Builders of feeding, pushing and lifting stations often have no room for a piston rod to extend. Our customer supplies them from stock. It needs a magnetically coupled rodless air cylinder, 25 mm bore and 150 mm stroke, that bolts straight to a machine plate. Its users already have drilled plates, load brackets and position switches, so those interfaces are fixed.

Some users put a light load directly on the slider; others drive a heavier one on the machine's own guide and shock absorbers. An overload must release without damage. Hoses arrive at the ends or from above. A later version will take both hoses at one end and should share most parts.

The cylinder works indoors at 0 to 60 °C on filtered air. The maker is a general machinery firm with turning, milling, grinding, presswork, moulding and welding. Its suppliers cast, forge, extrude, sinter, plate and cut gears.

| Need | Target or limit |
|---|---|
| Volume | 3,000 a year |
| Factory cost | €60 |
| Envelope, mass | 300 × 50 × 60 mm, 1 kg |
| Air | 0.5 MPa normal, 0.7 MPa top, 1.05 MPa proof |
| Slider holding force | 363 N |
| Speed | up to 500 mm/s |
| Load on the slider | 1.2 kg, stopped by the cylinder alone |
| Load on an outside guide | 18.5 kg, lifted at 0.5 MPa |
| Roll about the travel line | 4° in all, under 0.25 N m |
| Mounting | four screws on 20 × 255 mm: M5 passing through, or M6 from the plate |
| Load brackets | M5 on 40 × 28 mm, on top and on the face away from the plate; screws enter 6 mm; wide brackets pass over the ends |
| Air fittings | R1/8, ISO 7-1 |
| Switch slot | 5.4 mm mouth, 6.6 mm inside, 5.5 mm deep |

## Design

### What the coupling has to carry

The 25 mm piston has 491 mm². It gives 245 N at 0.5 MPa and 344 N at 0.7 MPa. Lifting 18.5 kg takes 181 N, which leaves 64 N at normal pressure for friction, acceleration and the 4 N that slider and piston weigh. The coupling must hold 363 N, so full air pressure alone can't break it loose.

The 1.2 kg load and a slider of about 0.25 kg bring ½ × 1.45 × 0.5² = 0.18 J to a stroke end. The guided load reaches 0.2 J, the limit I allow, near 145 mm/s, so faster guided loads, and any being lowered, use the machine's shock absorbers.

### Pulling through a closed wall

Piston and slider each carry four neodymium rings between five soft steel yokes, 30 mm in all. Like poles face each other along each stack. The outer stack runs in reverse order, so unlike yokes face each other through the tube.

The gap between yokes is 1.6 mm: 0.4 mm of clearance inside, 0.7 mm of wall and 0.5 mm outside. I estimate breakaway at 430 N. Three rings would give about three quarters of that, some 320 N, which is too little. At 60 °C both stacks lose about 5% of their strength, leaving 430 × 0.95² ≈ 390 N.

The tube must be non-magnetic. Aluminium would qualify, but it conducts about twenty times better than stainless steel, and the moving magnets would drag on it accordingly. Stainless 304 it is. At proof pressure the 0.7 mm wall sees 1.05 × 25 / (2 × 0.7) = 19 MPa, so the gap sets the wall, not strength.

### Three choices that shape the rest

| Question | Taken | Alternative | Why it loses |
|---|---|---|---|
| What stops roll? | Flat rail below, pads on the slider | Two guide rods | A 50 mm width leaves 7 mm beside the 36 mm slider bore, enough for thin rods. They need bushings and bores true to the tube, and the switches still need a carrier |
| What ends the stroke? | Urethane washers on the piston | Air cushions | Some 15 mm more at each end would use up most of the spare length, plus seals and needles, for 0.18 J |
| What holds the tube? | Wire ring in a groove, drawn in by a threaded ring | Thread on the tube | A 0.75 mm pitch thread is 0.46 mm deep and leaves 0.24 mm of wall; the groove leaves 0.45 mm |

### Stopping the piston, then the slider

The washer strikes a spigot that reaches into the tube, and the piston's nut enters a recess in it. Stopping the slider instead would leave the coupling carrying up to 344 N at every rest.

After the piston stops, the coupling brakes the slider. There is 1.9 mm between slider and block. I estimate that the coupling absorbs 0.28 J there, against the 0.18 J that arrives. If it is overrun, the slider's mouth, 38.2 mm across, passes over the threaded ring, and the slider lands on the block's flat face.

### Tube, spigot and end block

The threaded ring pulls the wire ring, and with it the tube, towards the block. The tube's end clamps the spigot's 1 mm flange. If the tube carries the whole proof thrust of 515 N, the groove section of 36 mm² sees 14 MPa.

A spigot in one piece with the block would save two seals. But it leaves only 5.5 mm around it inside the M37 × 1 seat, and our threading bar doesn't fit. So the spigot is turned separately, with one O-ring to the tube and one to the block.

Each block has an Rp1/8 port in its end and one on top; the top one ships plugged. A 2.5 mm drilling joins the top port to the air chamber. At 500 mm/s, air passes it at 491 / 4.9 × 0.5 = 50 m/s. The cylinder has no wiring of its own; switches slide into the rail with their cables. The rail's air passage waits for the version with both hoses at one end.

### A slider that also takes brackets

Two acetal bushes guide the slider. The 1.2 kg load puts 12 N on about 600 mm² of projected bearing area, or 0.02 MPa. Four pads clear the rail by 0.35 mm. With 0.13 mm of bush play, roll is (0.35 + 0.13) / 17.9, about 1.5° each way. The 0.25 N m puts 14 N on the pads' outer edges.

The load faces stand 1 mm proud of the blocks, so wide brackets pass. The bracket holes on top and at the rear meet near one corner, so the 6 mm screw limit is real.

### Making 3,000 a year for €60

Cost rules out casting dies and milling from solid. Blocks, slider and rail start as extruded lengths, whose dies are cheap and whose outer faces need little work. Mass rules out steel blocks: two of about 28 cm³ would add some 290 g.

| Pieces | Material | Process and what it asks |
|---|---|---|
| End blocks | Aluminium 6061-T6 | Extruded, sawn, milled, turned; one section for both |
| Slider body, rail | Aluminium 6063-T6 | Extruded, sawn, milled; constant section |
| Tube | Stainless 304 | Drawn, sawn, ground, honed, grooved |
| Spigots, threaded rings, piston halves | Aluminium 6061-T6 | Turned; round forms |
| Shaft | Stainless 303 | Turned, threaded M6 |
| Yokes, shield plate | Steel DC01 | Stamped; flat |
| Spacers | Aluminium 5052-H32 | Stamped |
| Piston bands, pads | Acetal | Moulded; draft on the bands, no undercuts |
| Slider bushes | Acetal | Turned, because they set the magnetic gap |
| Bumpers | TPU | Moulded |
| Grease rings | Felt | Die cut |
| Wire rings | Spring steel | Coiled |

We buy magnets, piston seal, O-rings, circlips, plugs, nuts and screws. The two piston halves are identical. One carries the double-acting seal; the other's seat stays empty.

### Building and servicing

1. Fit bands and seal to the piston halves, then stack halves, magnets and bumpers on the shaft. Tighten the nuts to 3 N m with threadlocker.
2. Load the slider from one end between two circlips, then add sensor magnet, shield plate and pads.
3. Put the slider on the greased tube and push the piston in until they couple.
4. Fit threaded rings, wire rings and spigots. Draw each block on with a pin spanner; the block itself doesn't turn.
5. Screw on the rail, then test for leaks, stroke and holding force.

For a new piston seal, the rail and one block come off and the piston is taken apart; for the O-rings at both ends, both blocks. After an overload, the user brings piston and slider together again.

In a lifting station, up to 18.5 kg drops when the coupling lets go or the air fails. The data sheet therefore allows lifting only in machines with a guard that keeps people out from under the load and a lock that holds it before anyone reaches in. Both belong to the user's machine; the cylinder itself can't hold a load that has come loose.

### Against the brief

| Target | Verdict |
|---|---|
| Stroke | 150.2 mm between stops at nominal sizes; the length tolerances have still to be set against the spare 0.2 mm |
| Envelope | Met: 267 × 44 × 51 mm, within 300 × 50 × 60 mm |
| 1 kg | Met: about 880 g, adding up the pieces: frame 477 g, piston 154 g, slider 253 g |
| 1.05 MPa proof | Air puts about 19 MPa on the tube's wall and 14 MPa on its groove section, which lies outside the seal, against a yield of about 205 MPa; the threaded ring's torque adds to that and isn't set yet; leakage to be tested |
| 363 N holding | To be tested: 430 N estimated, 390 N hot |
| Overload release without damage | To be tested, once the freed piston's impact on its stop is worked out |
| 500 mm/s | To be tested |
| 1.2 kg stopped unaided | To be tested: 0.18 J against 0.28 J estimated |
| 18.5 kg lifted at 0.5 MPa | To be tested: 64 N must cover friction |
| Roll | To be tested: 3.1° in all at nominal sizes, but 0.14 mm more gap from tolerances, bending or wear brings it to 4°; I must sum these before release, and thicken the pads if they exceed it |
| Mounting, switch slot | Sizes met: 20 × 255 mm, M6 with a 5.3 mm core for M5; slot 5.4, 6.6 and 5.5 mm; the switches' response to the slider's magnet is to be tested |
| Brackets | Sizes met with hoses at the ends (M5 on 40 × 28 mm, 7.2 mm deep), but with no clearance between 6 mm screws where top and rear holes meet; the top plugs, drawn flush, can seat over 1 mm proud on their taper threads and foul wide brackets, so their seating depth needs working out; missed with hoses from above: fittings on top block wide brackets there, and only the rear face stays free. To ask the buyer before release: does any user need wide top brackets with hoses from above, or brackets on both faces at once? If so, other places for the ports or holes have to be worked out; the model has none |
| R1/8 fittings | Met: ports at least 8 mm deep, where ISO 7-1 asks 7.4 mm; the fittings need sealant |
| 0 to 60 °C | To be tested with the holding force |
| Later version | Missed so far: the rail has its air passage, but the blocks' drillings and seals to it, and the plugs for its ends, have still to be worked out; the model has none of them |
| €60 at 3,000 a year | Not costed: all pieces and the assembly are yet to be priced; extrusions, common halves and stamped yokes serve it |

Some weak spots remain. The hot coupling margin is only about 7%, and stays open until the pull is computed with all tolerances; if it falls below 363 N, each stack needs a fifth ring and yoke, and their 6.8 mm must be found between the fixed mounting holes. The slider lags the piston by an estimated 2 mm at 363 N, so it isn't a precise positioner. The thin tube needs careful grinding. The front bracket holes on top leave 0.45 mm of unloaded wall at the drill's shoulder.

design.py (build123d, millimetres) builds the pieces and their assembly, and ends with product, the parts list, where each made piece names the folder of its shop programs. Its other words: bodies: what moves as one, the first standing still; joins: how the copies of a body hold; joints: a tree, each at 0 in the pose drawn; flexible: thin and springy; stops: copies that meet at the end of a range; couples: gears, screws, belts and cables; order: each copy with the way it comes from, and how far; show: about six seconds of the product at work; stands: false if it is held, hung or bolted down; mounted: what a wall, door or bench holds; carries: the load of its use; yearly: how many are made in a year; spec: the ratings, loads, sizes and flows of such a product; drives: what moves each axis; tools: tool points with their payload.

FILE: design.py
"""Magnetically coupled rodless air cylinder, direct mount, piped at both ends: 25 mm bore, 150 mm stroke."""

import math

from build123d import *


# ---- Main sizes
BORE = 25
STROKE = 150
OVERTRAVEL = 0.1  # at each end, so that the travel lies within +1/0 of the stroke
LENGTH = 117 + STROKE
SLIDER_X = 3  # from mid-stroke
EDGE_BREAK = 0.3
LEAD_ANGLE = 30  # of the lead-ins for gaskets, circlips and studs
DRILL_ANGLE = 140

# ---- Threads: major diameter, pitch, tap drill, countersink
M4 = (4, 0.7, 3.3, 4.4)
M5 = (5, 0.8, 4.2, 5.6)
M6 = (6, 1, 5.3, 6.8)  # 65% of full depth, so that its core clears an M5 screw (ISO 273, fine)
RP1_8 = (9.728, 0.907, 8.6, 10.4)

# ---- Switch rail
RAIL_W, RAIL_T, RAIL_CORNER = 41, 7, 0.5
RAIL_FRONT = -22.5
GROOVE_Y = RAIL_FRONT + 6.5
GROOVE_W, GROOVE_DEPTH = 6.6, 5.5
GROOVE_MOUTH, GROOVE_LIP = 5.4, 0.9
PASSAGE_D, PASSAGE_Y = 3.5, 6.5  # carries air only in the version piped at one end
RAIL_SCREW_X, RAIL_SCREW_YS = 12, (-7, 13)
SCREW_L, SCREW_HEAD_D, SCREW_HEAD_H, SCREW_KEY, SCREW_KEY_DEPTH = 10, 7, 2.8, 2.5, 2.3  # DIN 7984 M4
RAIL_HOLE_D, RAIL_CBORE_D, RAIL_CBORE_DEPTH = 4.5, 7.5, 3  # for DIN 7984 M4: the low head leaves a grip of one diameter

# ---- End blocks: x runs in from the outer end, y and z are from the tube's axis
BLOCK_L, BLOCK_W, BLOCK_H = 21.5, 43, 43
BLOCK_FRONT = -23.5  # the mounting face
BLOCK_REAR = BLOCK_FRONT + BLOCK_W
BLOCK_TOP_CHAMFER, BLOCK_FOOT_CHAMFER = 2, 1.5
AXIS_Z = RAIL_T + BLOCK_H / 2
MOUNT_X, MOUNT_PITCH = 6, 20
MOUNT_THREAD_DEPTH, MOUNT_CORE_DEPTH = 9.5, 10  # 8 of full thread and its run-out
MOUNT_D, MOUNT_CBORE_D, MOUNT_CBORE_DEPTH = 5.4, 9.5, 5.2  # for ISO 4762 M5
TOP_PORT_X = 8.5
TOP_PORT_DEPTH = 8  # ISO 7-1 asks room for 7.4 of an R1/8 male
TOP_PORT_THREAD_DEPTH, UNDERCUT_D = 4.8, 9.9  # 4.5 of full thread with a free run-out, to ISO 7-1
CROSS_D, CROSS_X = 2.5, 11  # leads from the top port past the mounting hole
FOOT_THREAD_DEPTH, FOOT_DRILL_DEPTH = 7.1, 8.2  # the rail screws go in 1.5 diameters
SEAT_D, SEAT_PITCH, SEAT_DEPTH = 37, 1, 6  # M37 x 1
SEAT_ALLOWANCE = 0.05  # the block's thread is cut so much over (6H) and the ring's so much under (6g), which leaves room for the anodising
SEAT_CHAMFER = 0.4
SEAT_FLOOR = BLOCK_L - SEAT_DEPTH
RELIEF_D, RELIEF_W = 37.2, 1.6
CHAMBER_D, CHAMBER_DEPTH, CHAMBER_MOUTH_D = 16, 6, 16.8  # H8; the mouth is wider than the fitted spigot gasket (16.6)
END_WALL = SEAT_FLOOR - CHAMBER_DEPTH  # the end port is tapped right through it
PLUG_L, PLUG_GAUGE_L, PLUG_TAPER = 7, 4, 1 / 16  # R1/8 to ISO 7-1; above its gauge plane it is drawn as wedged into the port
PLUG_KEY, PLUG_KEY_MOUTH, PLUG_KEY_DEPTH, PLUG_CHAMFER = 5, 6.4, 3.5, 0.6

# ---- Spigots: z runs in from the seat's floor. They are pieces of their own, as the threading bar can't pass one that is part of its block
STEM_D, STEM_L = CHAMBER_D - 0.05, 3.5  # a slip fit that centres the tube on the block
FLANGE_D, FLANGE_T = 27.5, 1  # the tube's end clamps it on the seat's floor, and the air presses it there too
SPIGOT_D, SPIGOT_L, SPIGOT_CHAMFER = BORE - 0.08, 12 - OVERTRAVEL, 0.5  # the tube's bore holds it square
RECESS_D, RECESS_DEPTH, AIRWAY_D = 16, 9.5, 10
TUBE_GASKET_BORE, STEM_GASKET_BORE, GASKET_CORD = 22, 13, 1.5
GLAND_W, GLAND_DEPTH = 2, 1.2  # from the bore that it seals on: 20% squeeze, 74% fill
NOSE_GLAND_D, NOSE_GLAND_Z = BORE - 2 * GLAND_DEPTH, 6
STEM_GLAND_D, STEM_GLAND_Z = CHAMBER_D - 2 * GLAND_DEPTH, -2.6

# ---- Tube, stop rings and attachment rings
TUBE_D = 26.4
TUBE_END = SEAT_FLOOR + FLANGE_T
TUBE_L = LENGTH - 2 * TUBE_END
TUBE_MOUTH_D, TUBE_LEAD_ANGLE = 25.8, 15  # wider than the piston seal and the fitted tube gasket (both 25.6)
WIRE_D, WIRE_SINK, WIRE_X, WIRE_ARC = 1, 0.25, 2.5, 345
WIRE_R = TUBE_D / 2 - WIRE_SINK + WIRE_D / 2
RING_PROUD, RING_BORE, RING_CHAMFER = 1.2, 26.6, 0.6
RING_L = BLOCK_L + RING_PROUD - TUBE_END
RING_CBORE_D, RING_CBORE_DEPTH = 28.1, WIRE_X + WIRE_D / 2  # keeps the stop ring in its groove
PIN_HOLES, PIN_HOLE_D, PIN_CIRCLE, RING_CLOCK = 4, 2.5, 32, 57
PIN_HOLE_DEPTH = 2.5

# ---- Magnet stacks: like poles face each other, and the outer stack runs in the reverse order
MAGNETS, MAGNET_T, YOKE_T = 4, 4, 2.8
POLE_PITCH = MAGNET_T + YOKE_T
STACK_L = MAGNETS * POLE_PITCH + YOKE_T
INNER_YOKE_D, INNER_YOKE_HOLE, INNER_MAGNET_D, INNER_MAGNET_HOLE = 24.2, 6.1, 24, 6.2
OUTER_D, OUTER_YOKE_BORE, OUTER_MAGNET_BORE = 35.8, 27.4, 28  # the yokes clear the tube with all play drawn to one side

# ---- Piston: z of a half runs out from the stack
SHAFT_D, SHAFT_L, SHAFT_THREAD_L, SHAFT_CHAMFER = 6, 78, 12, 0.7
HALF_D, HALF_L, HALF_BORE = 24.4, 14, 6.1
SEAL_SEAT_D, SEAL_SEAT_W = 19, 2.5
BAND_SEAT_D, BAND_SEAT_Z, BAND_SEAT_W = 22.4, 3.7, 7.8
BOSS_D, BOSS_L = 10, 1.7  # the nut seats on it and squeezes the bumper by 15%
SHAFT_GLAND_D, SHAFT_GLAND_W = SHAFT_D + 2 * GLAND_DEPTH, 2.6
SHAFT_GLAND_MOUTH_D = 9.2  # wider than the gasket on the shaft (9)
BAND_D, BAND_W, BAND_GAP, DRAFT = 24.9, 7.5, 1.5, 0.5
SEAL_D, SEAL_FOOT_W, SEAL_FOOT_H, SEAL_LIP_W = 25.6, 2.1, 0.9, 1.3  # drawn free; the bore squeezes it by 0.3 a side
BUMPER_D, BUMPER_HOLE, BUMPER_T = 24, 10.1, 2
VENTS, VENT_W, VENT_DEPTH, VENT_R = 4, 3, 0.6, 7  # let air onto the whole piston while the bumper lies on the spigot
NUT_AF, NUT_H, NUT_FLANGE_D, NUT_FLANGE_T = 10, 6, 14.2, 1.1  # ISO 4161 M6

# ---- Slider: x is from its middle, y and z are from the tube's axis
SLIDER_L, SLIDER_W, SLIDER_TOP, SLIDER_FOOT, SLIDER_CHAMFER = 70, 41, 22.5, -20, 1
SLIDER_BORE = 36
SLIDER_MOUTH_D = 38.2  # passes over the attachment ring, so that only the block's flat face can meet the slider
LOAD_PITCH_X, LOAD_PITCH_ACROSS = 40, 28
LOAD_THREAD_DEPTH, LOAD_DRILL_DEPTH = 7.2, 8.4  # 6 of full thread and its run-out; the rear holes open into the wear ring's relief
BUSH_D, BUSH_BORE, BUSH_L = SLIDER_BORE - 0.06, 26.6, 14.4
BUSH_RELIEF_D, BUSH_RELIEF_W = 33.5, 6  # behind the load holes: a screw that is too long stops in its thread 0.8 short of the ring
BUSH_RELIEF_Z = (LOAD_PITCH_X - STACK_L - BUSH_RELIEF_W) / 2
WIPER_D, WIPER_BORE, WIPER_T, WIPER_SEAT_DEPTH = 33, 25.6, 3, 2.4  # drawn free
END_PLAY = 0.15  # at each end of the outer stack, taken up by the lubricant ring
SPACER_BORE, SPACER_T = 28, 1.5
CLIP_GROOVE_D, CLIP_GROOVE_W, CLIP_T = 38, 1.65, 1.5  # JIS B 2804 for a bore of 36, whose short lugs clear the tube
CLIP_BACK_X = STACK_L / 2 + BUSH_L + END_PLAY + SPACER_T + CLIP_T
CLIP_X = CLIP_BACK_X - CLIP_GROOVE_W
CLIP_BACK_W, CLIP_END_W = 3.5, 2.1
CLIP_LUG_D, CLIP_EYE_D, CLIP_EYE_R, CLIP_EYE_ANGLE, CLIP_CLOCK = 5, 2.5, 16, 22, 12

# ---- Under the slider: x of a pad runs in from the slider's end
PAD_L, PAD_W, PAD_T, PAD_CORNER = 14, 17.8, 1.15, 0.5  # 0.35 clear of the rail: 3.1 degrees of roll with the wear rings' play, and no room to drop out
PAD_Y = 9
STUD_X, STUD_D, STUD_L = 9.5, 2.8, 2.2
RIBS, RIB_W, RIB_CREST_D = 6, 0.8, 3.1  # crush ribs along the stud, in the mould's line of draw
STUD_TIP_D = 2.5
STUD_HOLE_D, STUD_HOLE_DEPTH = 3, 2.4
HEEL_X, HEEL_L, HEEL_W, HEEL_H, HEEL_PLAY = 5.5, 7.8, 2.3, 1, 0.2
SENSOR_D, SENSOR_L, SENSOR_X, SENSOR_PLAY = 4, 3, 7.5, 0.2  # above the switch groove
SHIELD_L, SHIELD_W, SHIELD_T, SHIELD_CORNER, SHIELD_Y = 45, 12, 0.8, 3, -12  # screens the switch groove from the coupling
SHIELD_PLAY, STEP_DEPTH = 0.2, 1  # the magnets draw the plate into this step, and two pads trap its ends

# ---- Ratings
WORKING_MPA, TOP_MPA, PROOF_MPA = 0.5, 0.7, 1.05
PISTON_AREA = math.pi * BORE**2 / 4
HOLDING_N, SPEED = 363, 500
# At a stroke end the bumper stops the piston, and the coupling brakes the slider: it takes 0.28 J in the 1.9 that is left before the block.
# The slider with its own payload brings 0.18 J at full speed, and 0.2 J is the limit.
# A guided load that brings more (18.5 kg above 140 mm/s, or being lowered) is stopped by the host machine's shock absorbers.
PAYLOAD_KG, GUIDED_KG = 1.2, 18.5  # on the slider itself, and lifted on an outside guide
GRAVITY = 9.81


def chamfered_square(y0, y1, z0, z1, foot, top):
    """The corners of an extruded section, counter-clockwise in y and z."""
    return [(y0 + foot, z0), (y1 - foot, z0), (y1, z0 + foot), (y1, z1 - top), (y1 - top, z1), (y0 + top, z1), (y0, z1 - top), (y0, z0 + foot)]


def groove_flank(side):
    """One flank of the switch groove, from its mouth up."""
    mouth, wall = GROOVE_Y + side * GROOVE_MOUTH / 2, GROOVE_Y + side * GROOVE_W / 2
    return [(mouth, 0), (mouth, GROOVE_LIP), (wall, GROOVE_LIP + abs(wall - mouth)), (wall, GROOVE_DEPTH)]


BLOCK_SECTION = chamfered_square(BLOCK_FRONT, BLOCK_REAR, -BLOCK_H / 2, BLOCK_H / 2, BLOCK_FOOT_CHAMFER, BLOCK_TOP_CHAMFER)
SLIDER_SECTION = chamfered_square(-SLIDER_W / 2, SLIDER_W / 2, SLIDER_FOOT, SLIDER_TOP, SLIDER_CHAMFER, SLIDER_CHAMFER)
RAIL_OUTLINE = chamfered_square(RAIL_FRONT, RAIL_FRONT + RAIL_W, 0, RAIL_T, RAIL_CORNER, RAIL_CORNER)
RAIL_SECTION = [RAIL_OUTLINE[0], *groove_flank(-1), *groove_flank(1)[::-1], *RAIL_OUTLINE[1:]]

ENDS = (-1, 1)
MOUNT_ZS = [side * MOUNT_PITCH / 2 for side in ENDS]
RAIL_SCREWS = [(end * (LENGTH / 2 - RAIL_SCREW_X), y) for end in ENDS for y in RAIL_SCREW_YS]
LOAD_HOLES = [(end * LOAD_PITCH_X / 2, side * LOAD_PITCH_ACROSS / 2) for end in ENDS for side in (end, -end)]
STUD_HOLES = [(end * (SLIDER_L / 2 - STUD_X), side * PAD_Y) for end in ENDS for side in (end, -end)]
HEEL_SLOTS = [(end * (SLIDER_L / 2 - HEEL_X), side * PAD_Y) for end in ENDS for side in (end, -end)]
SENSOR_POCKET = (SENSOR_X - SLIDER_L / 2, GROOVE_Y)


def point_length(d):
    return d / 2 / math.tan(math.radians(DRILL_ANGLE / 2))


def lead_length(d, mouth_d, angle=LEAD_ANGLE):
    """How deep the cone reaches that leads from a mouth into a bore."""
    return (mouth_d - d) / 2 / math.tan(math.radians(angle))


def tapped_hole(thread, thread_depth, drill_depth, pointed=True):
    """What countersink, drill and tap take out below z = 0."""
    major, _, drill, mouth = thread
    tip = drill_depth + (point_length(drill) if pointed else 0)
    with BuildPart() as hole:
        with BuildSketch(Plane.XZ):
            Polygon((0, 0), (0, -tip), (drill / 2, -drill_depth), (drill / 2, -thread_depth), (major / 2, -thread_depth),
                    (major / 2, (major - mouth) / 2), (mouth / 2, 0), align=None)
        revolve(axis=Axis.Z)
    return hole.part


def flat_ring(d, hole, thickness):
    with BuildPart() as ring:
        with BuildSketch():
            Circle(d / 2)
            Circle(hole / 2, mode=Mode.SUBTRACT)
        extrude(amount=thickness)
    return ring.part


def o_ring(bore):
    with BuildPart() as ring:
        Torus((bore + GASKET_CORD) / 2, GASKET_CORD / 2)
    return ring.part


def rims(builder, d, *heights):
    """The circular edges of diameter d at these heights."""
    return [edge for edge in builder.edges().filter_by(GeomType.CIRCLE)
            if math.isclose(2 * edge.radius, d) and any(math.isclose(edge.arc_center.Z, z, abs_tol=1e-6) for z in heights)]


def end_edges(builder):
    faces = builder.faces().sort_by(Axis.X)
    return faces[0].outer_wire().edges() + faces[-1].outer_wire().edges()


# ---- Frame
def make_left_end_block():
    end_port = tapped_hole(RP1_8, SEAT_FLOOR, BLOCK_L)
    top_port = tapped_hole(RP1_8, TOP_PORT_THREAD_DEPTH, TOP_PORT_DEPTH, pointed=False)
    mount_thread = tapped_hole(M6, MOUNT_THREAD_DEPTH, MOUNT_CORE_DEPTH)
    foot_thread = tapped_hole(M4, FOOT_THREAD_DEPTH, FOOT_DRILL_DEPTH)
    with BuildPart() as block:
        with BuildSketch(Plane.YZ):
            Polygon(*BLOCK_SECTION, align=None)
        extrude(amount=BLOCK_L)
        chamfer(end_edges(block), EDGE_BREAK)
        # air chamber, thread relief and the seat of the attachment ring
        with BuildSketch():
            Polygon((END_WALL, 0), (BLOCK_L, 0), (BLOCK_L, SEAT_D / 2 + SEAT_CHAMFER), (BLOCK_L - SEAT_CHAMFER, SEAT_D / 2),
                    (SEAT_FLOOR + RELIEF_W, SEAT_D / 2), (SEAT_FLOOR + RELIEF_W, RELIEF_D / 2), (SEAT_FLOOR, RELIEF_D / 2),
                    (SEAT_FLOOR, CHAMBER_MOUTH_D / 2), (SEAT_FLOOR - lead_length(CHAMBER_D, CHAMBER_MOUTH_D), CHAMBER_D / 2),
                    (END_WALL, CHAMBER_D / 2), align=None)
        revolve(axis=Axis.X, mode=Mode.SUBTRACT)
        # ports
        with Locations(Plane.ZY):
            add(end_port, mode=Mode.SUBTRACT)
        with Locations((TOP_PORT_X, 0, BLOCK_H / 2)):
            add(top_port, mode=Mode.SUBTRACT)
        with BuildSketch(Plane.XY.offset(BLOCK_H / 2 - TOP_PORT_DEPTH)):
            with Locations((TOP_PORT_X, 0)):
                Circle(UNDERCUT_D / 2)
        extrude(amount=TOP_PORT_DEPTH - TOP_PORT_THREAD_DEPTH, mode=Mode.SUBTRACT)
        with Locations((CROSS_X, 0, BLOCK_H / 2)):
            Hole(CROSS_D / 2, BLOCK_H / 2)
        # mounting holes: tapped in front, counterbored behind
        with Locations(*[Plane((MOUNT_X, BLOCK_REAR, z), z_dir=(0, 1, 0)) for z in MOUNT_ZS]):
            CounterBoreHole(MOUNT_D / 2, MOUNT_CBORE_D / 2, MOUNT_CBORE_DEPTH, BLOCK_W - MOUNT_CORE_DEPTH)
        with Locations(*[Plane((MOUNT_X, BLOCK_FRONT, z), z_dir=(0, -1, 0)) for z in MOUNT_ZS]):
            add(mount_thread, mode=Mode.SUBTRACT)
        # threads for the rail screws
        with Locations(*[Plane((RAIL_SCREW_X, y, -BLOCK_H / 2), z_dir=(0, 0, -1)) for y in RAIL_SCREW_YS]):
            add(foot_thread, mode=Mode.SUBTRACT)
    return block.part


def make_right_end_block():
    left = make_left_end_block()
    with BuildPart() as block:
        mirror(left, about=Plane.YZ)
    return block.part


def make_spigot():
    with BuildPart() as spigot:
        with BuildSketch(Plane.XZ):
            Polygon((0, -STEM_L), (STEM_D / 2, -STEM_L), (STEM_D / 2, 0), (FLANGE_D / 2, 0), (FLANGE_D / 2, FLANGE_T), (SPIGOT_D / 2, FLANGE_T),
                    (SPIGOT_D / 2, SPIGOT_L), (0, SPIGOT_L), align=None)
            # grooves for the gaskets
            with Locations((NOSE_GLAND_D / 2, NOSE_GLAND_Z), (STEM_GLAND_D / 2, STEM_GLAND_Z)):
                Rectangle(GLAND_DEPTH, GLAND_W, align=(Align.MIN, Align.MIN), mode=Mode.SUBTRACT)
        revolve(axis=Axis.Z)
        with Locations((0, 0, SPIGOT_L)):
            CounterBoreHole(AIRWAY_D / 2, RECESS_D / 2, RECESS_DEPTH)
        chamfer(rims(spigot, SPIGOT_D, SPIGOT_L), SPIGOT_CHAMFER)
        chamfer(rims(spigot, RECESS_D, SPIGOT_L) + rims(spigot, STEM_D, -STEM_L), EDGE_BREAK)
    return spigot.part


def make_tube():
    lead = lead_length(BORE, TUBE_MOUTH_D, TUBE_LEAD_ANGLE)
    with BuildPart() as tube:
        with BuildSketch(Plane.XZ):
            Polygon((TUBE_MOUTH_D / 2, 0), (TUBE_D / 2, 0), (TUBE_D / 2, TUBE_L), (TUBE_MOUTH_D / 2, TUBE_L),
                    (BORE / 2, TUBE_L - lead), (BORE / 2, lead), align=None)
            with Locations((WIRE_R, WIRE_X), (WIRE_R, TUBE_L - WIRE_X)):
                Circle(WIRE_D / 2, mode=Mode.SUBTRACT)
        revolve(axis=Axis.Z)
    return tube.part


def make_stop_ring():
    with BuildPart() as ring:
        with BuildSketch(Plane.XZ):
            with Locations((WIRE_R, 0)):
                Circle(WIRE_D / 2)
        revolve(axis=Axis.Z, revolution_arc=WIRE_ARC)
    return ring.part


def make_attachment_ring():
    with BuildPart() as ring:
        with BuildSketch():
            Circle(SEAT_D / 2)
        extrude(amount=RING_L)
        with Locations(Plane.YX):
            CounterBoreHole(RING_BORE / 2, RING_CBORE_D / 2, RING_CBORE_DEPTH)
        chamfer(rims(ring, SEAT_D, 0, RING_L), RING_CHAMFER)
        chamfer(rims(ring, RING_CBORE_D, 0) + rims(ring, RING_BORE, RING_L), EDGE_BREAK)
        # holes for a pin spanner
        with Locations((0, 0, RING_L)), PolarLocations(PIN_CIRCLE / 2, PIN_HOLES):
            Hole(PIN_HOLE_D / 2, PIN_HOLE_DEPTH)
    return ring.part


def make_switch_rail():
    with BuildPart() as rail:
        with BuildSketch(Plane.YZ):
            Polygon(*RAIL_SECTION, align=None)
        extrude(amount=LENGTH / 2, both=True)
        with Locations(*[Plane((x, y, 0), z_dir=(0, 0, -1)) for x, y in RAIL_SCREWS]):
            CounterBoreHole(RAIL_HOLE_D / 2, RAIL_CBORE_D / 2, RAIL_CBORE_DEPTH)
        with BuildSketch(Plane.YZ):
            with Locations((PASSAGE_Y, RAIL_T / 2)):
                Circle(PASSAGE_D / 2)
        extrude(amount=LENGTH / 2, both=True, mode=Mode.SUBTRACT)
    return rail.part


# ---- Piston
def make_shaft():
    with BuildPart() as shaft:
        Cylinder(SHAFT_D / 2, SHAFT_L)
        chamfer(shaft.edges().filter_by(GeomType.CIRCLE), SHAFT_CHAMFER)
    return shaft.part


def make_inner_yoke():
    return flat_ring(INNER_YOKE_D, INNER_YOKE_HOLE, YOKE_T)


def make_piston_half():
    band_end = BAND_SEAT_Z + BAND_SEAT_W
    with BuildPart() as half:
        with BuildSketch(Plane.XZ):
            Polygon((0, 0), (SEAL_SEAT_D / 2, 0), (SEAL_SEAT_D / 2, SEAL_SEAT_W), (HALF_D / 2, SEAL_SEAT_W), (HALF_D / 2, BAND_SEAT_Z),
                    (BAND_SEAT_D / 2, BAND_SEAT_Z), (BAND_SEAT_D / 2, band_end), (HALF_D / 2, band_end), (HALF_D / 2, HALF_L),
                    (BOSS_D / 2, HALF_L), (BOSS_D / 2, HALF_L + BOSS_L), (0, HALF_L + BOSS_L), align=None)
        revolve(axis=Axis.Z)
        with Locations(Plane.YX):
            CounterBoreHole(HALF_BORE / 2, SHAFT_GLAND_D / 2, SHAFT_GLAND_W)
        Cone(SHAFT_GLAND_MOUTH_D / 2, SHAFT_GLAND_D / 2, lead_length(SHAFT_GLAND_D, SHAFT_GLAND_MOUTH_D),
             align=(Align.CENTER, Align.CENTER, Align.MIN), mode=Mode.SUBTRACT)
        chamfer(rims(half, SEAL_SEAT_D, 0) + rims(half, HALF_D, HALF_L) + rims(half, BOSS_D, HALF_L + BOSS_L), EDGE_BREAK)
    return half.part


def make_piston_wear_ring():
    taper = BAND_W * math.tan(math.radians(DRAFT))
    with BuildPart() as band:
        with BuildSketch(Plane.XZ):
            Polygon((BAND_SEAT_D / 2 + taper, 0), (BAND_D / 2, 0), (BAND_D / 2 - taper, BAND_W), (BAND_SEAT_D / 2, BAND_W), align=None)
        revolve(axis=Axis.Z)
        # the split lets it open over the piston's land
        with BuildSketch():
            Rectangle(BAND_D, BAND_GAP, align=(Align.MIN, Align.CENTER))
        extrude(amount=BAND_W, taper=-DRAFT, mode=Mode.SUBTRACT)
    return band.part


def make_bumper():
    washer = flat_ring(BUMPER_D, BUMPER_HOLE, BUMPER_T)
    with BuildPart() as bumper:
        add(washer)
        with BuildSketch(Plane.XY.offset(BUMPER_T)):
            with PolarLocations(VENT_R, VENTS, start_angle=180 / VENTS):
                Rectangle(BUMPER_D / 2, VENT_W, align=(Align.MIN, Align.CENTER))
        extrude(amount=-VENT_DEPTH, mode=Mode.SUBTRACT)
    return bumper.part


# ---- Slider
def make_slider_body():
    load_thread = tapped_hole(M5, LOAD_THREAD_DEPTH, LOAD_DRILL_DEPTH)
    underside = Plane.XY.offset(SLIDER_FOOT)
    with BuildPart() as body:
        with BuildSketch(Plane.YZ):
            Polygon(*SLIDER_SECTION, align=None)
            Circle(SLIDER_BORE / 2, mode=Mode.SUBTRACT)
        extrude(amount=SLIDER_L / 2, both=True)
        chamfer(end_edges(body), EDGE_BREAK)
        # mouths and circlip grooves
        with Locations(*[Plane((end * SLIDER_L / 2, 0, 0), z_dir=(-end, 0, 0)) for end in ENDS]):
            Cone(SLIDER_MOUTH_D / 2, SLIDER_BORE / 2, lead_length(SLIDER_BORE, SLIDER_MOUTH_D),
                 align=(Align.CENTER, Align.CENTER, Align.MIN), mode=Mode.SUBTRACT)
        with Locations(*[Plane.YZ.offset(end * (CLIP_X + CLIP_GROOVE_W / 2)) for end in ENDS]):
            Cylinder(CLIP_GROOVE_D / 2, CLIP_GROOVE_W, mode=Mode.SUBTRACT)
        # load holes on top, and on the rear face
        with Locations(Plane.XY.offset(SLIDER_TOP)), Locations(*LOAD_HOLES):
            add(load_thread, mode=Mode.SUBTRACT)
        with Locations(*[Plane((x, SLIDER_W / 2, z), z_dir=(0, 1, 0)) for x, z in LOAD_HOLES]):
            add(load_thread, mode=Mode.SUBTRACT)
        # seats of the pads, the sensor magnet and the shield plate
        with BuildSketch(underside):
            with Locations(*STUD_HOLES):
                Circle(STUD_HOLE_D / 2)
        extrude(amount=STUD_HOLE_DEPTH, mode=Mode.SUBTRACT)
        with BuildSketch(underside):
            with Locations(*HEEL_SLOTS):
                SlotOverall(HEEL_L + HEEL_PLAY, HEEL_W + HEEL_PLAY, rotation=90)
        extrude(amount=HEEL_H + HEEL_PLAY, mode=Mode.SUBTRACT)
        with BuildSketch(underside):
            with Locations(SENSOR_POCKET):
                Circle((SENSOR_D + SENSOR_PLAY) / 2)
        extrude(amount=SENSOR_L + SENSOR_PLAY, mode=Mode.SUBTRACT)
        with BuildSketch(underside):
            with Locations((0, SHIELD_Y)):
                RectangleRounded(SHIELD_L + 2 * SHIELD_PLAY, SHIELD_W + 2 * SHIELD_PLAY, SHIELD_CORNER + SHIELD_PLAY)
        extrude(amount=STEP_DEPTH, mode=Mode.SUBTRACT)
    return body.part


def make_outer_yoke():
    return flat_ring(OUTER_D, OUTER_YOKE_BORE, YOKE_T)


def make_slider_wear_ring():
    with BuildPart() as bush:
        with BuildSketch():
            Circle(BUSH_D / 2)
        extrude(amount=BUSH_L)
        with Locations((0, 0, BUSH_L)):
            CounterBoreHole(BUSH_BORE / 2, WIPER_D / 2, WIPER_SEAT_DEPTH)
        chamfer(rims(bush, BUSH_D, 0, BUSH_L) + rims(bush, BUSH_BORE, 0, BUSH_L - WIPER_SEAT_DEPTH), EDGE_BREAK)
        # relief behind the load holes
        with BuildSketch(Plane.XY.offset(BUSH_RELIEF_Z)):
            Circle(SLIDER_BORE / 2)
            Circle(BUSH_RELIEF_D / 2, mode=Mode.SUBTRACT)
        extrude(amount=BUSH_RELIEF_W, mode=Mode.SUBTRACT)
    return bush.part


def make_lubricant_ring():
    return flat_ring(WIPER_D, WIPER_BORE, WIPER_T)


def make_spacer():
    return flat_ring(OUTER_D, SPACER_BORE, SPACER_T)


def make_rail_pad():
    with BuildPart() as pad:
        # the stud's ribs crush in the slider's hole, and the heel keeps the pad square
        with BuildSketch():
            with Locations((STUD_X, 0)):
                Circle(STUD_D / 2)
                with PolarLocations(STUD_D / 2, RIBS):
                    Rectangle(RIB_W, RIB_W)
                Circle(RIB_CREST_D / 2, mode=Mode.INTERSECT)
        extrude(amount=STUD_L)
        with Locations((STUD_X, 0, STUD_L)):
            Cone(STUD_TIP_D / 2 + STUD_L * math.tan(math.radians(LEAD_ANGLE)), STUD_TIP_D / 2, STUD_L,
                 align=(Align.CENTER, Align.CENTER, Align.MAX), mode=Mode.INTERSECT)
        with BuildSketch():
            with Locations((HEEL_X, 0)):
                SlotOverall(HEEL_L, HEEL_W, rotation=90)
        extrude(amount=HEEL_H)
        with BuildSketch():
            RectangleRounded(PAD_L, PAD_W, PAD_CORNER, align=(Align.MIN, Align.CENTER))
        extrude(amount=-PAD_T)
    return pad.part


def make_shield_plate():
    with BuildPart() as plate:
        with BuildSketch():
            RectangleRounded(SHIELD_L, SHIELD_W, SHIELD_CORNER)
        extrude(amount=SHIELD_T)
    return plate.part


# ---- Bought parts
def make_inner_magnet():
    return flat_ring(INNER_MAGNET_D, INNER_MAGNET_HOLE, MAGNET_T)


def make_outer_magnet():
    return flat_ring(OUTER_D, OUTER_MAGNET_BORE, MAGNET_T)


def make_sensor_magnet():
    with BuildPart() as magnet:
        with BuildSketch():
            Circle(SENSOR_D / 2)
        extrude(amount=SENSOR_L)
    return magnet.part


def make_tube_gasket():
    return o_ring(TUBE_GASKET_BORE)


def make_spigot_gasket():
    return o_ring(STEM_GASKET_BORE)


def make_shaft_gasket():
    return o_ring(SHAFT_D)


def make_piston_seal():
    lip_r = (SEAL_D - SEAL_LIP_W) / 2
    with BuildPart() as seal:
        with BuildSketch(Plane.XZ):
            with Locations((SEAL_SEAT_D / 2, 0)):
                Rectangle(SEAL_FOOT_H, SEAL_FOOT_W, align=(Align.MIN, Align.CENTER))
                Rectangle(lip_r - SEAL_SEAT_D / 2, SEAL_LIP_W, align=(Align.MIN, Align.CENTER))
            with Locations((lip_r, 0)):
                Circle(SEAL_LIP_W / 2)
        revolve(axis=Axis.Z)
    return seal.part


def make_piston_nut():
    with BuildPart() as nut:
        with BuildSketch():
            Circle(NUT_FLANGE_D / 2)
        extrude(amount=NUT_FLANGE_T)
        with BuildSketch():
            RegularPolygon(NUT_AF / 2, 6, major_radius=False)
        extrude(amount=NUT_H)
        Hole(SHAFT_D / 2)
    return nut.part


def make_circlip():
    outer_r = CLIP_GROOVE_D / 2
    eyes = [Vector(CLIP_EYE_R, 0).rotate(Axis.Z, side * CLIP_EYE_ANGLE) for side in ENDS]
    with BuildPart() as clip:
        with BuildSketch():
            Circle(outer_r)
            with Locations(((CLIP_BACK_W - CLIP_END_W) / 2, 0)):
                Circle(outer_r - (CLIP_BACK_W + CLIP_END_W) / 2, mode=Mode.SUBTRACT)
            Polygon((0, 0), *[2 * eye for eye in eyes], align=None, mode=Mode.SUBTRACT)
            with Locations(*eyes):
                Circle(CLIP_LUG_D / 2)
            with Locations(*[Location(eye, side * CLIP_EYE_ANGLE) for side, eye in zip(ENDS, eyes)]):
                Rectangle(CLIP_LUG_D, CLIP_LUG_D, align=(Align.MIN, Align.CENTER))
                Circle(CLIP_EYE_D / 2, mode=Mode.SUBTRACT)
            Circle(outer_r, mode=Mode.INTERSECT)
        extrude(amount=CLIP_T)
    return clip.part


def make_port_plug():
    gauge_r = RP1_8[0] / 2
    tip_r = gauge_r - PLUG_GAUGE_L * PLUG_TAPER / 2
    with BuildPart() as plug:
        with BuildSketch(Plane.XZ):
            Polygon((0, 0), (0, -PLUG_L), (tip_r, -PLUG_L), (gauge_r, PLUG_GAUGE_L - PLUG_L), (gauge_r, 0), align=None)
        revolve(axis=Axis.Z)
        chamfer(rims(plug, 2 * gauge_r, 0) + rims(plug, 2 * tip_r, -PLUG_L), PLUG_CHAMFER)
        # hexagon socket with a countersunk mouth
        CounterSinkHole(PLUG_KEY / 2 - EDGE_BREAK, PLUG_KEY_MOUTH / 2, PLUG_KEY_DEPTH, counter_sink_angle=120)
        with BuildSketch():
            RegularPolygon(PLUG_KEY / 2, 6, major_radius=False)
        extrude(amount=-PLUG_KEY_DEPTH, mode=Mode.SUBTRACT)
    return plug.part


def make_rail_screw():
    with BuildPart() as screw:
        Cylinder(M4[0] / 2, SCREW_L, align=(Align.CENTER, Align.CENTER, Align.MAX))
        Cylinder(SCREW_HEAD_D / 2, SCREW_HEAD_H, align=(Align.CENTER, Align.CENTER, Align.MIN))
        with BuildSketch(Plane.XY.offset(SCREW_HEAD_H)):
            RegularPolygon(SCREW_KEY / 2, 6, major_radius=False)
        extrude(amount=-SCREW_KEY_DEPTH, mode=Mode.SUBTRACT)
    return screw.part


def on_axis(x, way=1, clock=0):
    """A place on the tube's axis, with the piece's z along way, turned about the axis by clock."""
    return Location((x, 0, AXIS_Z), (clock, way * 90, 0))


def in_block(end, x, clock=0):
    """At x from that end of the cylinder, facing inward."""
    return on_axis(end * (LENGTH / 2 - x), -end, clock)


def by_stack(end, x, clock=0):
    """At x beyond that end of the magnet stacks, facing outward."""
    return on_axis(SLIDER_X + end * (STACK_L / 2 + x), end, clock)


if __name__ == "__main__":
    spigot, tube_gasket, stop_ring, attachment_ring = make_spigot(), make_tube_gasket(), make_stop_ring(), make_attachment_ring()
    spigot_gasket, port_plug, rail_screw = make_spigot_gasket(), make_port_plug(), make_rail_screw()
    inner_yoke, inner_magnet, outer_yoke, outer_magnet = make_inner_yoke(), make_inner_magnet(), make_outer_yoke(), make_outer_magnet()
    piston_half, shaft_gasket, piston_wear_ring = make_piston_half(), make_shaft_gasket(), make_piston_wear_ring()
    bumper, piston_nut = make_bumper(), make_piston_nut()
    slider_wear_ring, lubricant_ring, spacer = make_slider_wear_ring(), make_lubricant_ring(), make_spacer()
    circlip, rail_pad = make_circlip(), make_rail_pad()

    foot_z = AXIS_Z + SLIDER_FOOT
    yoke_places = [on_axis(SLIDER_X - STACK_L / 2 + k * POLE_PITCH) for k in range(MAGNETS + 1)]
    magnet_places = [place * Location((0, 0, YOKE_T)) for place in yoke_places[:-1]]
    clip_places = [on_axis(SLIDER_X + end * (CLIP_BACK_X - CLIP_T / 2) - CLIP_T / 2, clock=-CLIP_CLOCK) for end in ENDS]
    pad_places = [Location((SLIDER_X + end * SLIDER_L / 2, side * PAD_Y, foot_z), (0, 0, 90 + end * 90)) for end in ENDS for side in ENDS]

    assembly = Compound(children=[
        Location((0, 0, 0)) * make_switch_rail(),  # Switch rail-1
        Location((-LENGTH / 2, 0, AXIS_Z)) * make_left_end_block(),  # Left end block-1
        Location((LENGTH / 2, 0, AXIS_Z)) * make_right_end_block(),  # Right end block-1
        in_block(-1, TUBE_END) * make_tube(),  # Tube-1
        *[in_block(end, SEAT_FLOOR) * spigot for end in ENDS],  # Spigot
        *[in_block(end, SEAT_FLOOR + STEM_GLAND_Z + GLAND_W / 2) * spigot_gasket for end in ENDS],  # Spigot gasket
        *[in_block(end, SEAT_FLOOR + NOSE_GLAND_Z + GLAND_W / 2) * tube_gasket for end in ENDS],  # Tube gasket
        *[in_block(end, TUBE_END + WIRE_X) * stop_ring for end in ENDS],  # Stop ring
        *[in_block(end, TUBE_END, RING_CLOCK) * attachment_ring for end in ENDS],  # Attachment ring
        *[Location((end * (LENGTH / 2 - TOP_PORT_X), 0, RAIL_T + BLOCK_H)) * port_plug for end in ENDS],  # Port plug
        *[Location((x, y, RAIL_CBORE_DEPTH), (180, 0, 0)) * rail_screw for x, y in RAIL_SCREWS],  # Rail screw
        on_axis(SLIDER_X) * make_shaft(),  # Shaft-1
        *[place * inner_yoke for place in yoke_places],  # Inner yoke
        *[place * inner_magnet for place in magnet_places],  # Inner magnet
        *[by_stack(end, 0) * piston_half for end in ENDS],  # Piston half
        *[by_stack(end, SHAFT_GLAND_W - GLAND_W / 2) * shaft_gasket for end in ENDS],  # Shaft gasket
        by_stack(-1, SEAL_SEAT_W / 2) * make_piston_seal(),  # Piston seal-1
        *[by_stack(end, BAND_SEAT_Z + (BAND_SEAT_W - BAND_W) / 2) * piston_wear_ring for end in ENDS],  # Piston wear ring
        *[by_stack(end, HALF_L) * bumper for end in ENDS],  # Bumper
        *[by_stack(end, HALF_L + BOSS_L) * piston_nut for end in ENDS],  # Piston nut
        Location((SLIDER_X, 0, AXIS_Z)) * make_slider_body(),  # Slider body-1
        *[place * outer_yoke for place in yoke_places],  # Outer yoke
        *[place * outer_magnet for place in magnet_places],  # Outer magnet
        *[by_stack(end, 0) * slider_wear_ring for end in ENDS],  # Slider wear ring
        *[by_stack(end, BUSH_L + END_PLAY - WIPER_T) * lubricant_ring for end in ENDS],  # Lubricant ring
        *[by_stack(end, BUSH_L + END_PLAY) * spacer for end in ENDS],  # Spacer
        *[place * circlip for place in clip_places],  # Circlip
        *[place * rail_pad for place in pad_places],  # Rail pad
        Location((SLIDER_X + SENSOR_POCKET[0], GROOVE_Y, foot_z)) * make_sensor_magnet(),  # Sensor magnet-1
        Location((SLIDER_X, SHIELD_Y, foot_z + STEP_DEPTH - SHIELD_T)) * make_shield_plate(),  # Shield plate-1
    ])


def copies(count, *names):
    return [f"{name}-{k + 1}" for name in names for k in range(count)]


def stack(which):
    """The yokes and magnets of a stack, from left to right."""
    return [f"{which} {kind}-{k + 1}" for k in range(MAGNETS + 1) for kind in ("yoke", "magnet")][:-1]


def from_end(end, travel, *names):
    """Steps that put these on along the axis, one after the other."""
    return [{"put": [name], "from": [end, 0, 0], "travel": travel} for name in names]


def ring_magnet(d, hole):
    grams = round(math.pi / 4 * (d**2 - hole**2) * MAGNET_T * 7.5e-3, 1)
    return {"bought": f"NdFeB N42H ring magnet {d} x {hole} x {MAGNET_T}, ground to order, axially magnetised, nickel plated", "material": "neodymium", "finish": "nickel", "grams": grams}


def made(folder, material, finish, **more):
    return {"folder": folder, "material": material, "finish": finish, **more}


def thread(male, size, start, end):
    return {"male": male, "d": size[0], "pitch": size[1], "from": start, "to": end}


SEAT = (SEAT_D, SEAT_PITCH)
TRAVEL = [end * (STROKE / 2 + OVERTRAVEL) - SLIDER_X for end in ENDS]
NUMBERED_ENDS = list(enumerate(ENDS, 1))
BLOCKS = ["Left end block-1", "Right end block-1"]
PISTON = ["Shaft-1", "Piston seal-1", *stack("Inner"), *copies(2, "Piston half", "Shaft gasket", "Piston wear ring", "Bumper", "Piston nut")]
SLIDER = ["Slider body-1", "Sensor magnet-1", "Shield plate-1", *stack("Outer"), *copies(4, "Rail pad"),
          *copies(2, "Slider wear ring", "Lubricant ring", "Spacer", "Circlip")]

product = {
    "name": "Magnetically coupled rodless pneumatic cylinder, 25 mm bore, 150 mm stroke",
    "yearly": 3000,
    "pieces": {
        "Switch rail": made("switch_rail", "aluminium 6063-T6", "anodised aluminium"),
        "Left end block": made("left_end_block", "aluminium 6061-T6", "anodised aluminium", threads=[thread(False, SEAT, [BLOCK_L, 0, 0], [SEAT_FLOOR, 0, 0])]),
        "Right end block": made("right_end_block", "aluminium 6061-T6", "anodised aluminium", threads=[thread(False, SEAT, [-BLOCK_L, 0, 0], [-SEAT_FLOOR, 0, 0])]),
        "Tube": made("tube", "stainless steel 304", "polished stainless steel"),
        "Spigot": made("spigot", "aluminium 6061-T6", "anodised aluminium"),
        "Stop ring": made("stop_ring", "spring steel", "steel", flexible=True),
        "Attachment ring": made("attachment_ring", "aluminium 6061-T6", "aluminium", threads=[thread(True, SEAT, [0, 0, 0], [0, 0, RING_L])]),
        "Shaft": made("shaft", "stainless steel 303", "stainless steel",
                      threads=[thread(True, M6, [0, 0, end * SHAFT_L / 2], [0, 0, end * (SHAFT_L / 2 - SHAFT_THREAD_L)]) for end in ENDS]),
        "Inner yoke": made("inner_yoke", "steel DC01", "zinc steel"),
        "Piston half": made("piston_half", "aluminium 6061-T6", "aluminium"),
        "Piston wear ring": made("piston_wear_ring", "acetal (POM)", "white plastic", flexible=True),
        "Bumper": made("bumper", "TPU", "#d8b45a plastic"),
        "Slider body": made("slider_body", "aluminium 6063-T6", "anodised aluminium"),
        "Outer yoke": made("outer_yoke", "steel DC01", "zinc steel"),
        "Slider wear ring": made("slider_wear_ring", "acetal (POM)", "white plastic"),
        "Lubricant ring": made("lubricant_ring", "felt", "black felt"),
        "Spacer": made("spacer", "aluminium 5052-H32", "aluminium"),
        "Rail pad": made("rail_pad", "acetal (POM)", "white plastic"),
        "Shield plate": made("shield_plate", "steel DC01", "nickel"),
        "Inner magnet": ring_magnet(INNER_MAGNET_D, INNER_MAGNET_HOLE),
        "Outer magnet": ring_magnet(OUTER_D, OUTER_MAGNET_BORE),
        "Sensor magnet": {"bought": f"MAGNET {SENSOR_D}x{SENSOR_L}"},
        "Tube gasket": {"bought": f"ORING {TUBE_GASKET_BORE}x{GASKET_CORD}", "material": "rubber NBR"},
        "Spigot gasket": {"bought": f"ORING {STEM_GASKET_BORE}x{GASKET_CORD}", "material": "rubber NBR"},
        "Shaft gasket": {"bought": f"ORING {SHAFT_D}x{GASKET_CORD}", "material": "rubber NBR"},
        "Piston seal": {"bought": f"double-acting pneumatic piston seal {BORE} x {SEAL_SEAT_D} x {SEAL_FOOT_W}, NBR", "material": "rubber NBR", "finish": "black rubber", "grams": 0.4},
        "Piston nut": {"bought": "flange nut M6, ISO 4161", "material": "steel", "finish": "zinc steel", "grams": 3.4, "threads": [thread(False, M6, [0, 0, 0], [0, 0, NUT_H])]},
        "Circlip": {"bought": f"internal circlip {SLIDER_BORE} x {CLIP_T}, JIS B 2804, phosphated", "material": "spring steel", "finish": "blackened steel", "grams": 3.6, "flexible": True},
        "Port plug": {"bought": f"hexagon socket taper plug R1/8 x {PLUG_L}, nickel plated, with sealant", "material": "steel", "finish": "nickel", "grams": 3.3,
                      "threads": [thread(True, RP1_8, [0, 0, 0], [0, 0, -PLUG_L])]},
        "Rail screw": {"bought": f"low head socket cap screw M4 x {SCREW_L}, DIN 7984, nickel plated", "material": "steel", "finish": "nickel", "grams": 1.6,
                       "threads": [thread(True, M4, [0, 0, 0], [0, 0, -SCREW_L])]},
    },
    "bodies": {"frame": [], "piston": PISTON, "slider": SLIDER},
    "joins": [
        *[[pad, "Slider body-1", "press"] for pad in copies(4, "Rail pad")],
        *[[nut, "Shaft-1", "glue"] for nut in copies(2, "Piston nut")],  # screwed on at 3 N m, with threadlocker as the glue
        *[[clip, "Slider body-1", "snap"] for clip in copies(2, "Circlip")],  # sprung out against the groove's floor
    ],
    "joints": [
        {"name": "stroke", "type": "slide", "on": "frame", "moves": "piston", "at": [SLIDER_X, 0, AXIS_Z], "axis": [1, 0, 0], "range": TRAVEL},
        {"name": "slider", "type": "slide", "on": "frame", "moves": "slider", "at": [SLIDER_X, 0, AXIS_Z], "axis": [1, 0, 0], "range": TRAVEL},
    ],
    "couples": [{"follows": "slider", "drive": "stroke", "ratio": 1, "between": ["Outer yoke-3", "Inner yoke-3"]}],
    "stops": [{"joint": "stroke", "at": at, "between": [f"Bumper-{n}", f"Spigot-{n}"]} for n, at in enumerate(TRAVEL, 1)],
    # The supply is the host machine's air, through a five-port valve to the two end ports. There is nothing electric: switches are sold apart.
    "drives": [{"joint": "stroke", "by": ["Tube-1", "Piston half-1"], "rated": round(WORKING_MPA * PISTON_AREA), "peak": round(TOP_MPA * PISTON_AREA), "speed": SPEED, "brake": False}],
    "tools": [{"on": "Slider body-1", "at": [SLIDER_X, 0, AXIS_Z + SLIDER_TOP], "payload_kg": PAYLOAD_KG}],
    "order": [
        {"group": "half 1", "steps": [{"put": ["Piston half-1"]}, *from_end(-1, 20, "Piston wear ring-1"), *from_end(1, 10, "Piston seal-1")]},
        {"group": "half 2", "steps": [{"put": ["Piston half-2"]}, *from_end(1, 20, "Piston wear ring-2")]},
        # Each shaft gasket slips over the thread unsqueezed, and enters its gland from the open side, on the plain shank.
        {"group": "piston", "steps": [
            {"put": ["Shaft-1"]},
            *from_end(-1, 15, "Piston nut-1"),
            *from_end(1, SHAFT_L, "Bumper-1", "@half 1", "Shaft gasket-1", *stack("Inner"), "Shaft gasket-2", "@half 2", "Bumper-2", "Piston nut-2"),
        ]},
        {"group": "slider", "steps": [
            {"put": ["Slider body-1"]},
            *from_end(-1, 10, "Circlip-1"),
            *from_end(1, SLIDER_L, "Spacer-1", "Lubricant ring-1", "Slider wear ring-1", *stack("Outer"), "Slider wear ring-2", "Lubricant ring-2", "Spacer-2"),
            *from_end(1, 10, "Circlip-2"),
            {"put": ["Sensor magnet-1", "Shield plate-1"], "from": [0, 0, -1], "travel": 10},
            *[{"put": [pad], "from": [0, 0, -1], "travel": 10} for pad in copies(4, "Rail pad")],
        ]},
        *[{"group": f"spigot {n}", "steps": [
            {"put": [f"Spigot-{n}"]},
            *from_end(end, 10, f"Spigot gasket-{n}"),
            *from_end(-end, 15, f"Tube gasket-{n}"),
        ]} for n, end in NUMBERED_ENDS],
        *[{"group": f"end {n}", "steps": [
            {"put": [BLOCKS[n - 1]]},
            {"put": [f"Port plug-{n}"], "from": [0, 0, 1], "travel": 10},
        ]} for n, end in NUMBERED_ENDS],
        {"put": ["Tube-1"]},
        # The slider goes on over a pilot cone, and is held while the piston is pushed through to the pole that lines the stacks up.
        *from_end(1, 170, "@slider", "@piston"),
        *[step for n, end in NUMBERED_ENDS for step in from_end(end, 20, f"Attachment ring-{n}", f"Stop ring-{n}", f"@spigot {n}", f"@end {n}")],
        {"put": ["Switch rail-1"], "from": [0, 0, -1], "travel": 15},
        {"put": copies(4, "Rail screw"), "from": [0, 0, -1], "travel": 15},
    ],
    "show": [
        {"move": {"stroke": TRAVEL[1]}, "seconds": 0.8},
        {"move": {"stroke": TRAVEL[0]}, "seconds": 1.5},
        {"move": {"stroke": TRAVEL[1]}, "seconds": 1.5},
        {"move": {"stroke": TRAVEL[0]}, "seconds": 1.4},
        {"move": {"stroke": 0}, "seconds": 0.8},
    ],
    "carries": [{"on": ["Slider body-1"], "newtons": round(PAYLOAD_KG * GRAVITY)}],
    "stands": False,
    "mounted": BLOCKS,
    "spec": {
        "size": [LENGTH, SLIDER_W / 2 - BLOCK_FRONT, AXIS_Z + SLIDER_TOP],
        "grams": 884,  # the sum of the pieces
        "mates": [[block, "Rp1/8"] for block in BLOCKS] + [["Slider body-1", "M5"]],
        "work": [{"drive": "stroke", "by": "fluid", "out": "slider", "travel": STROKE, "newtons": round(GUIDED_KG * GRAVITY),
                  "rated": round(WORKING_MPA * PISTON_AREA)}],
        "loads": [{"in": "Tube-1", "bar": 10 * PROOF_MPA}, {"on": "Slider body-1", "newtons": HOLDING_N, "way": [1, 0, 0]}],
        "flows": [{"of": "air", "bar": 10 * TOP_MPA, "in": [end * (LENGTH / 2 - 2), 0, AXIS_Z], "out": [SLIDER_X + end * (SHAFT_L / 2 + 5), 0, AXIS_Z],
                   "bore": 6} for end in ENDS],
    },
}
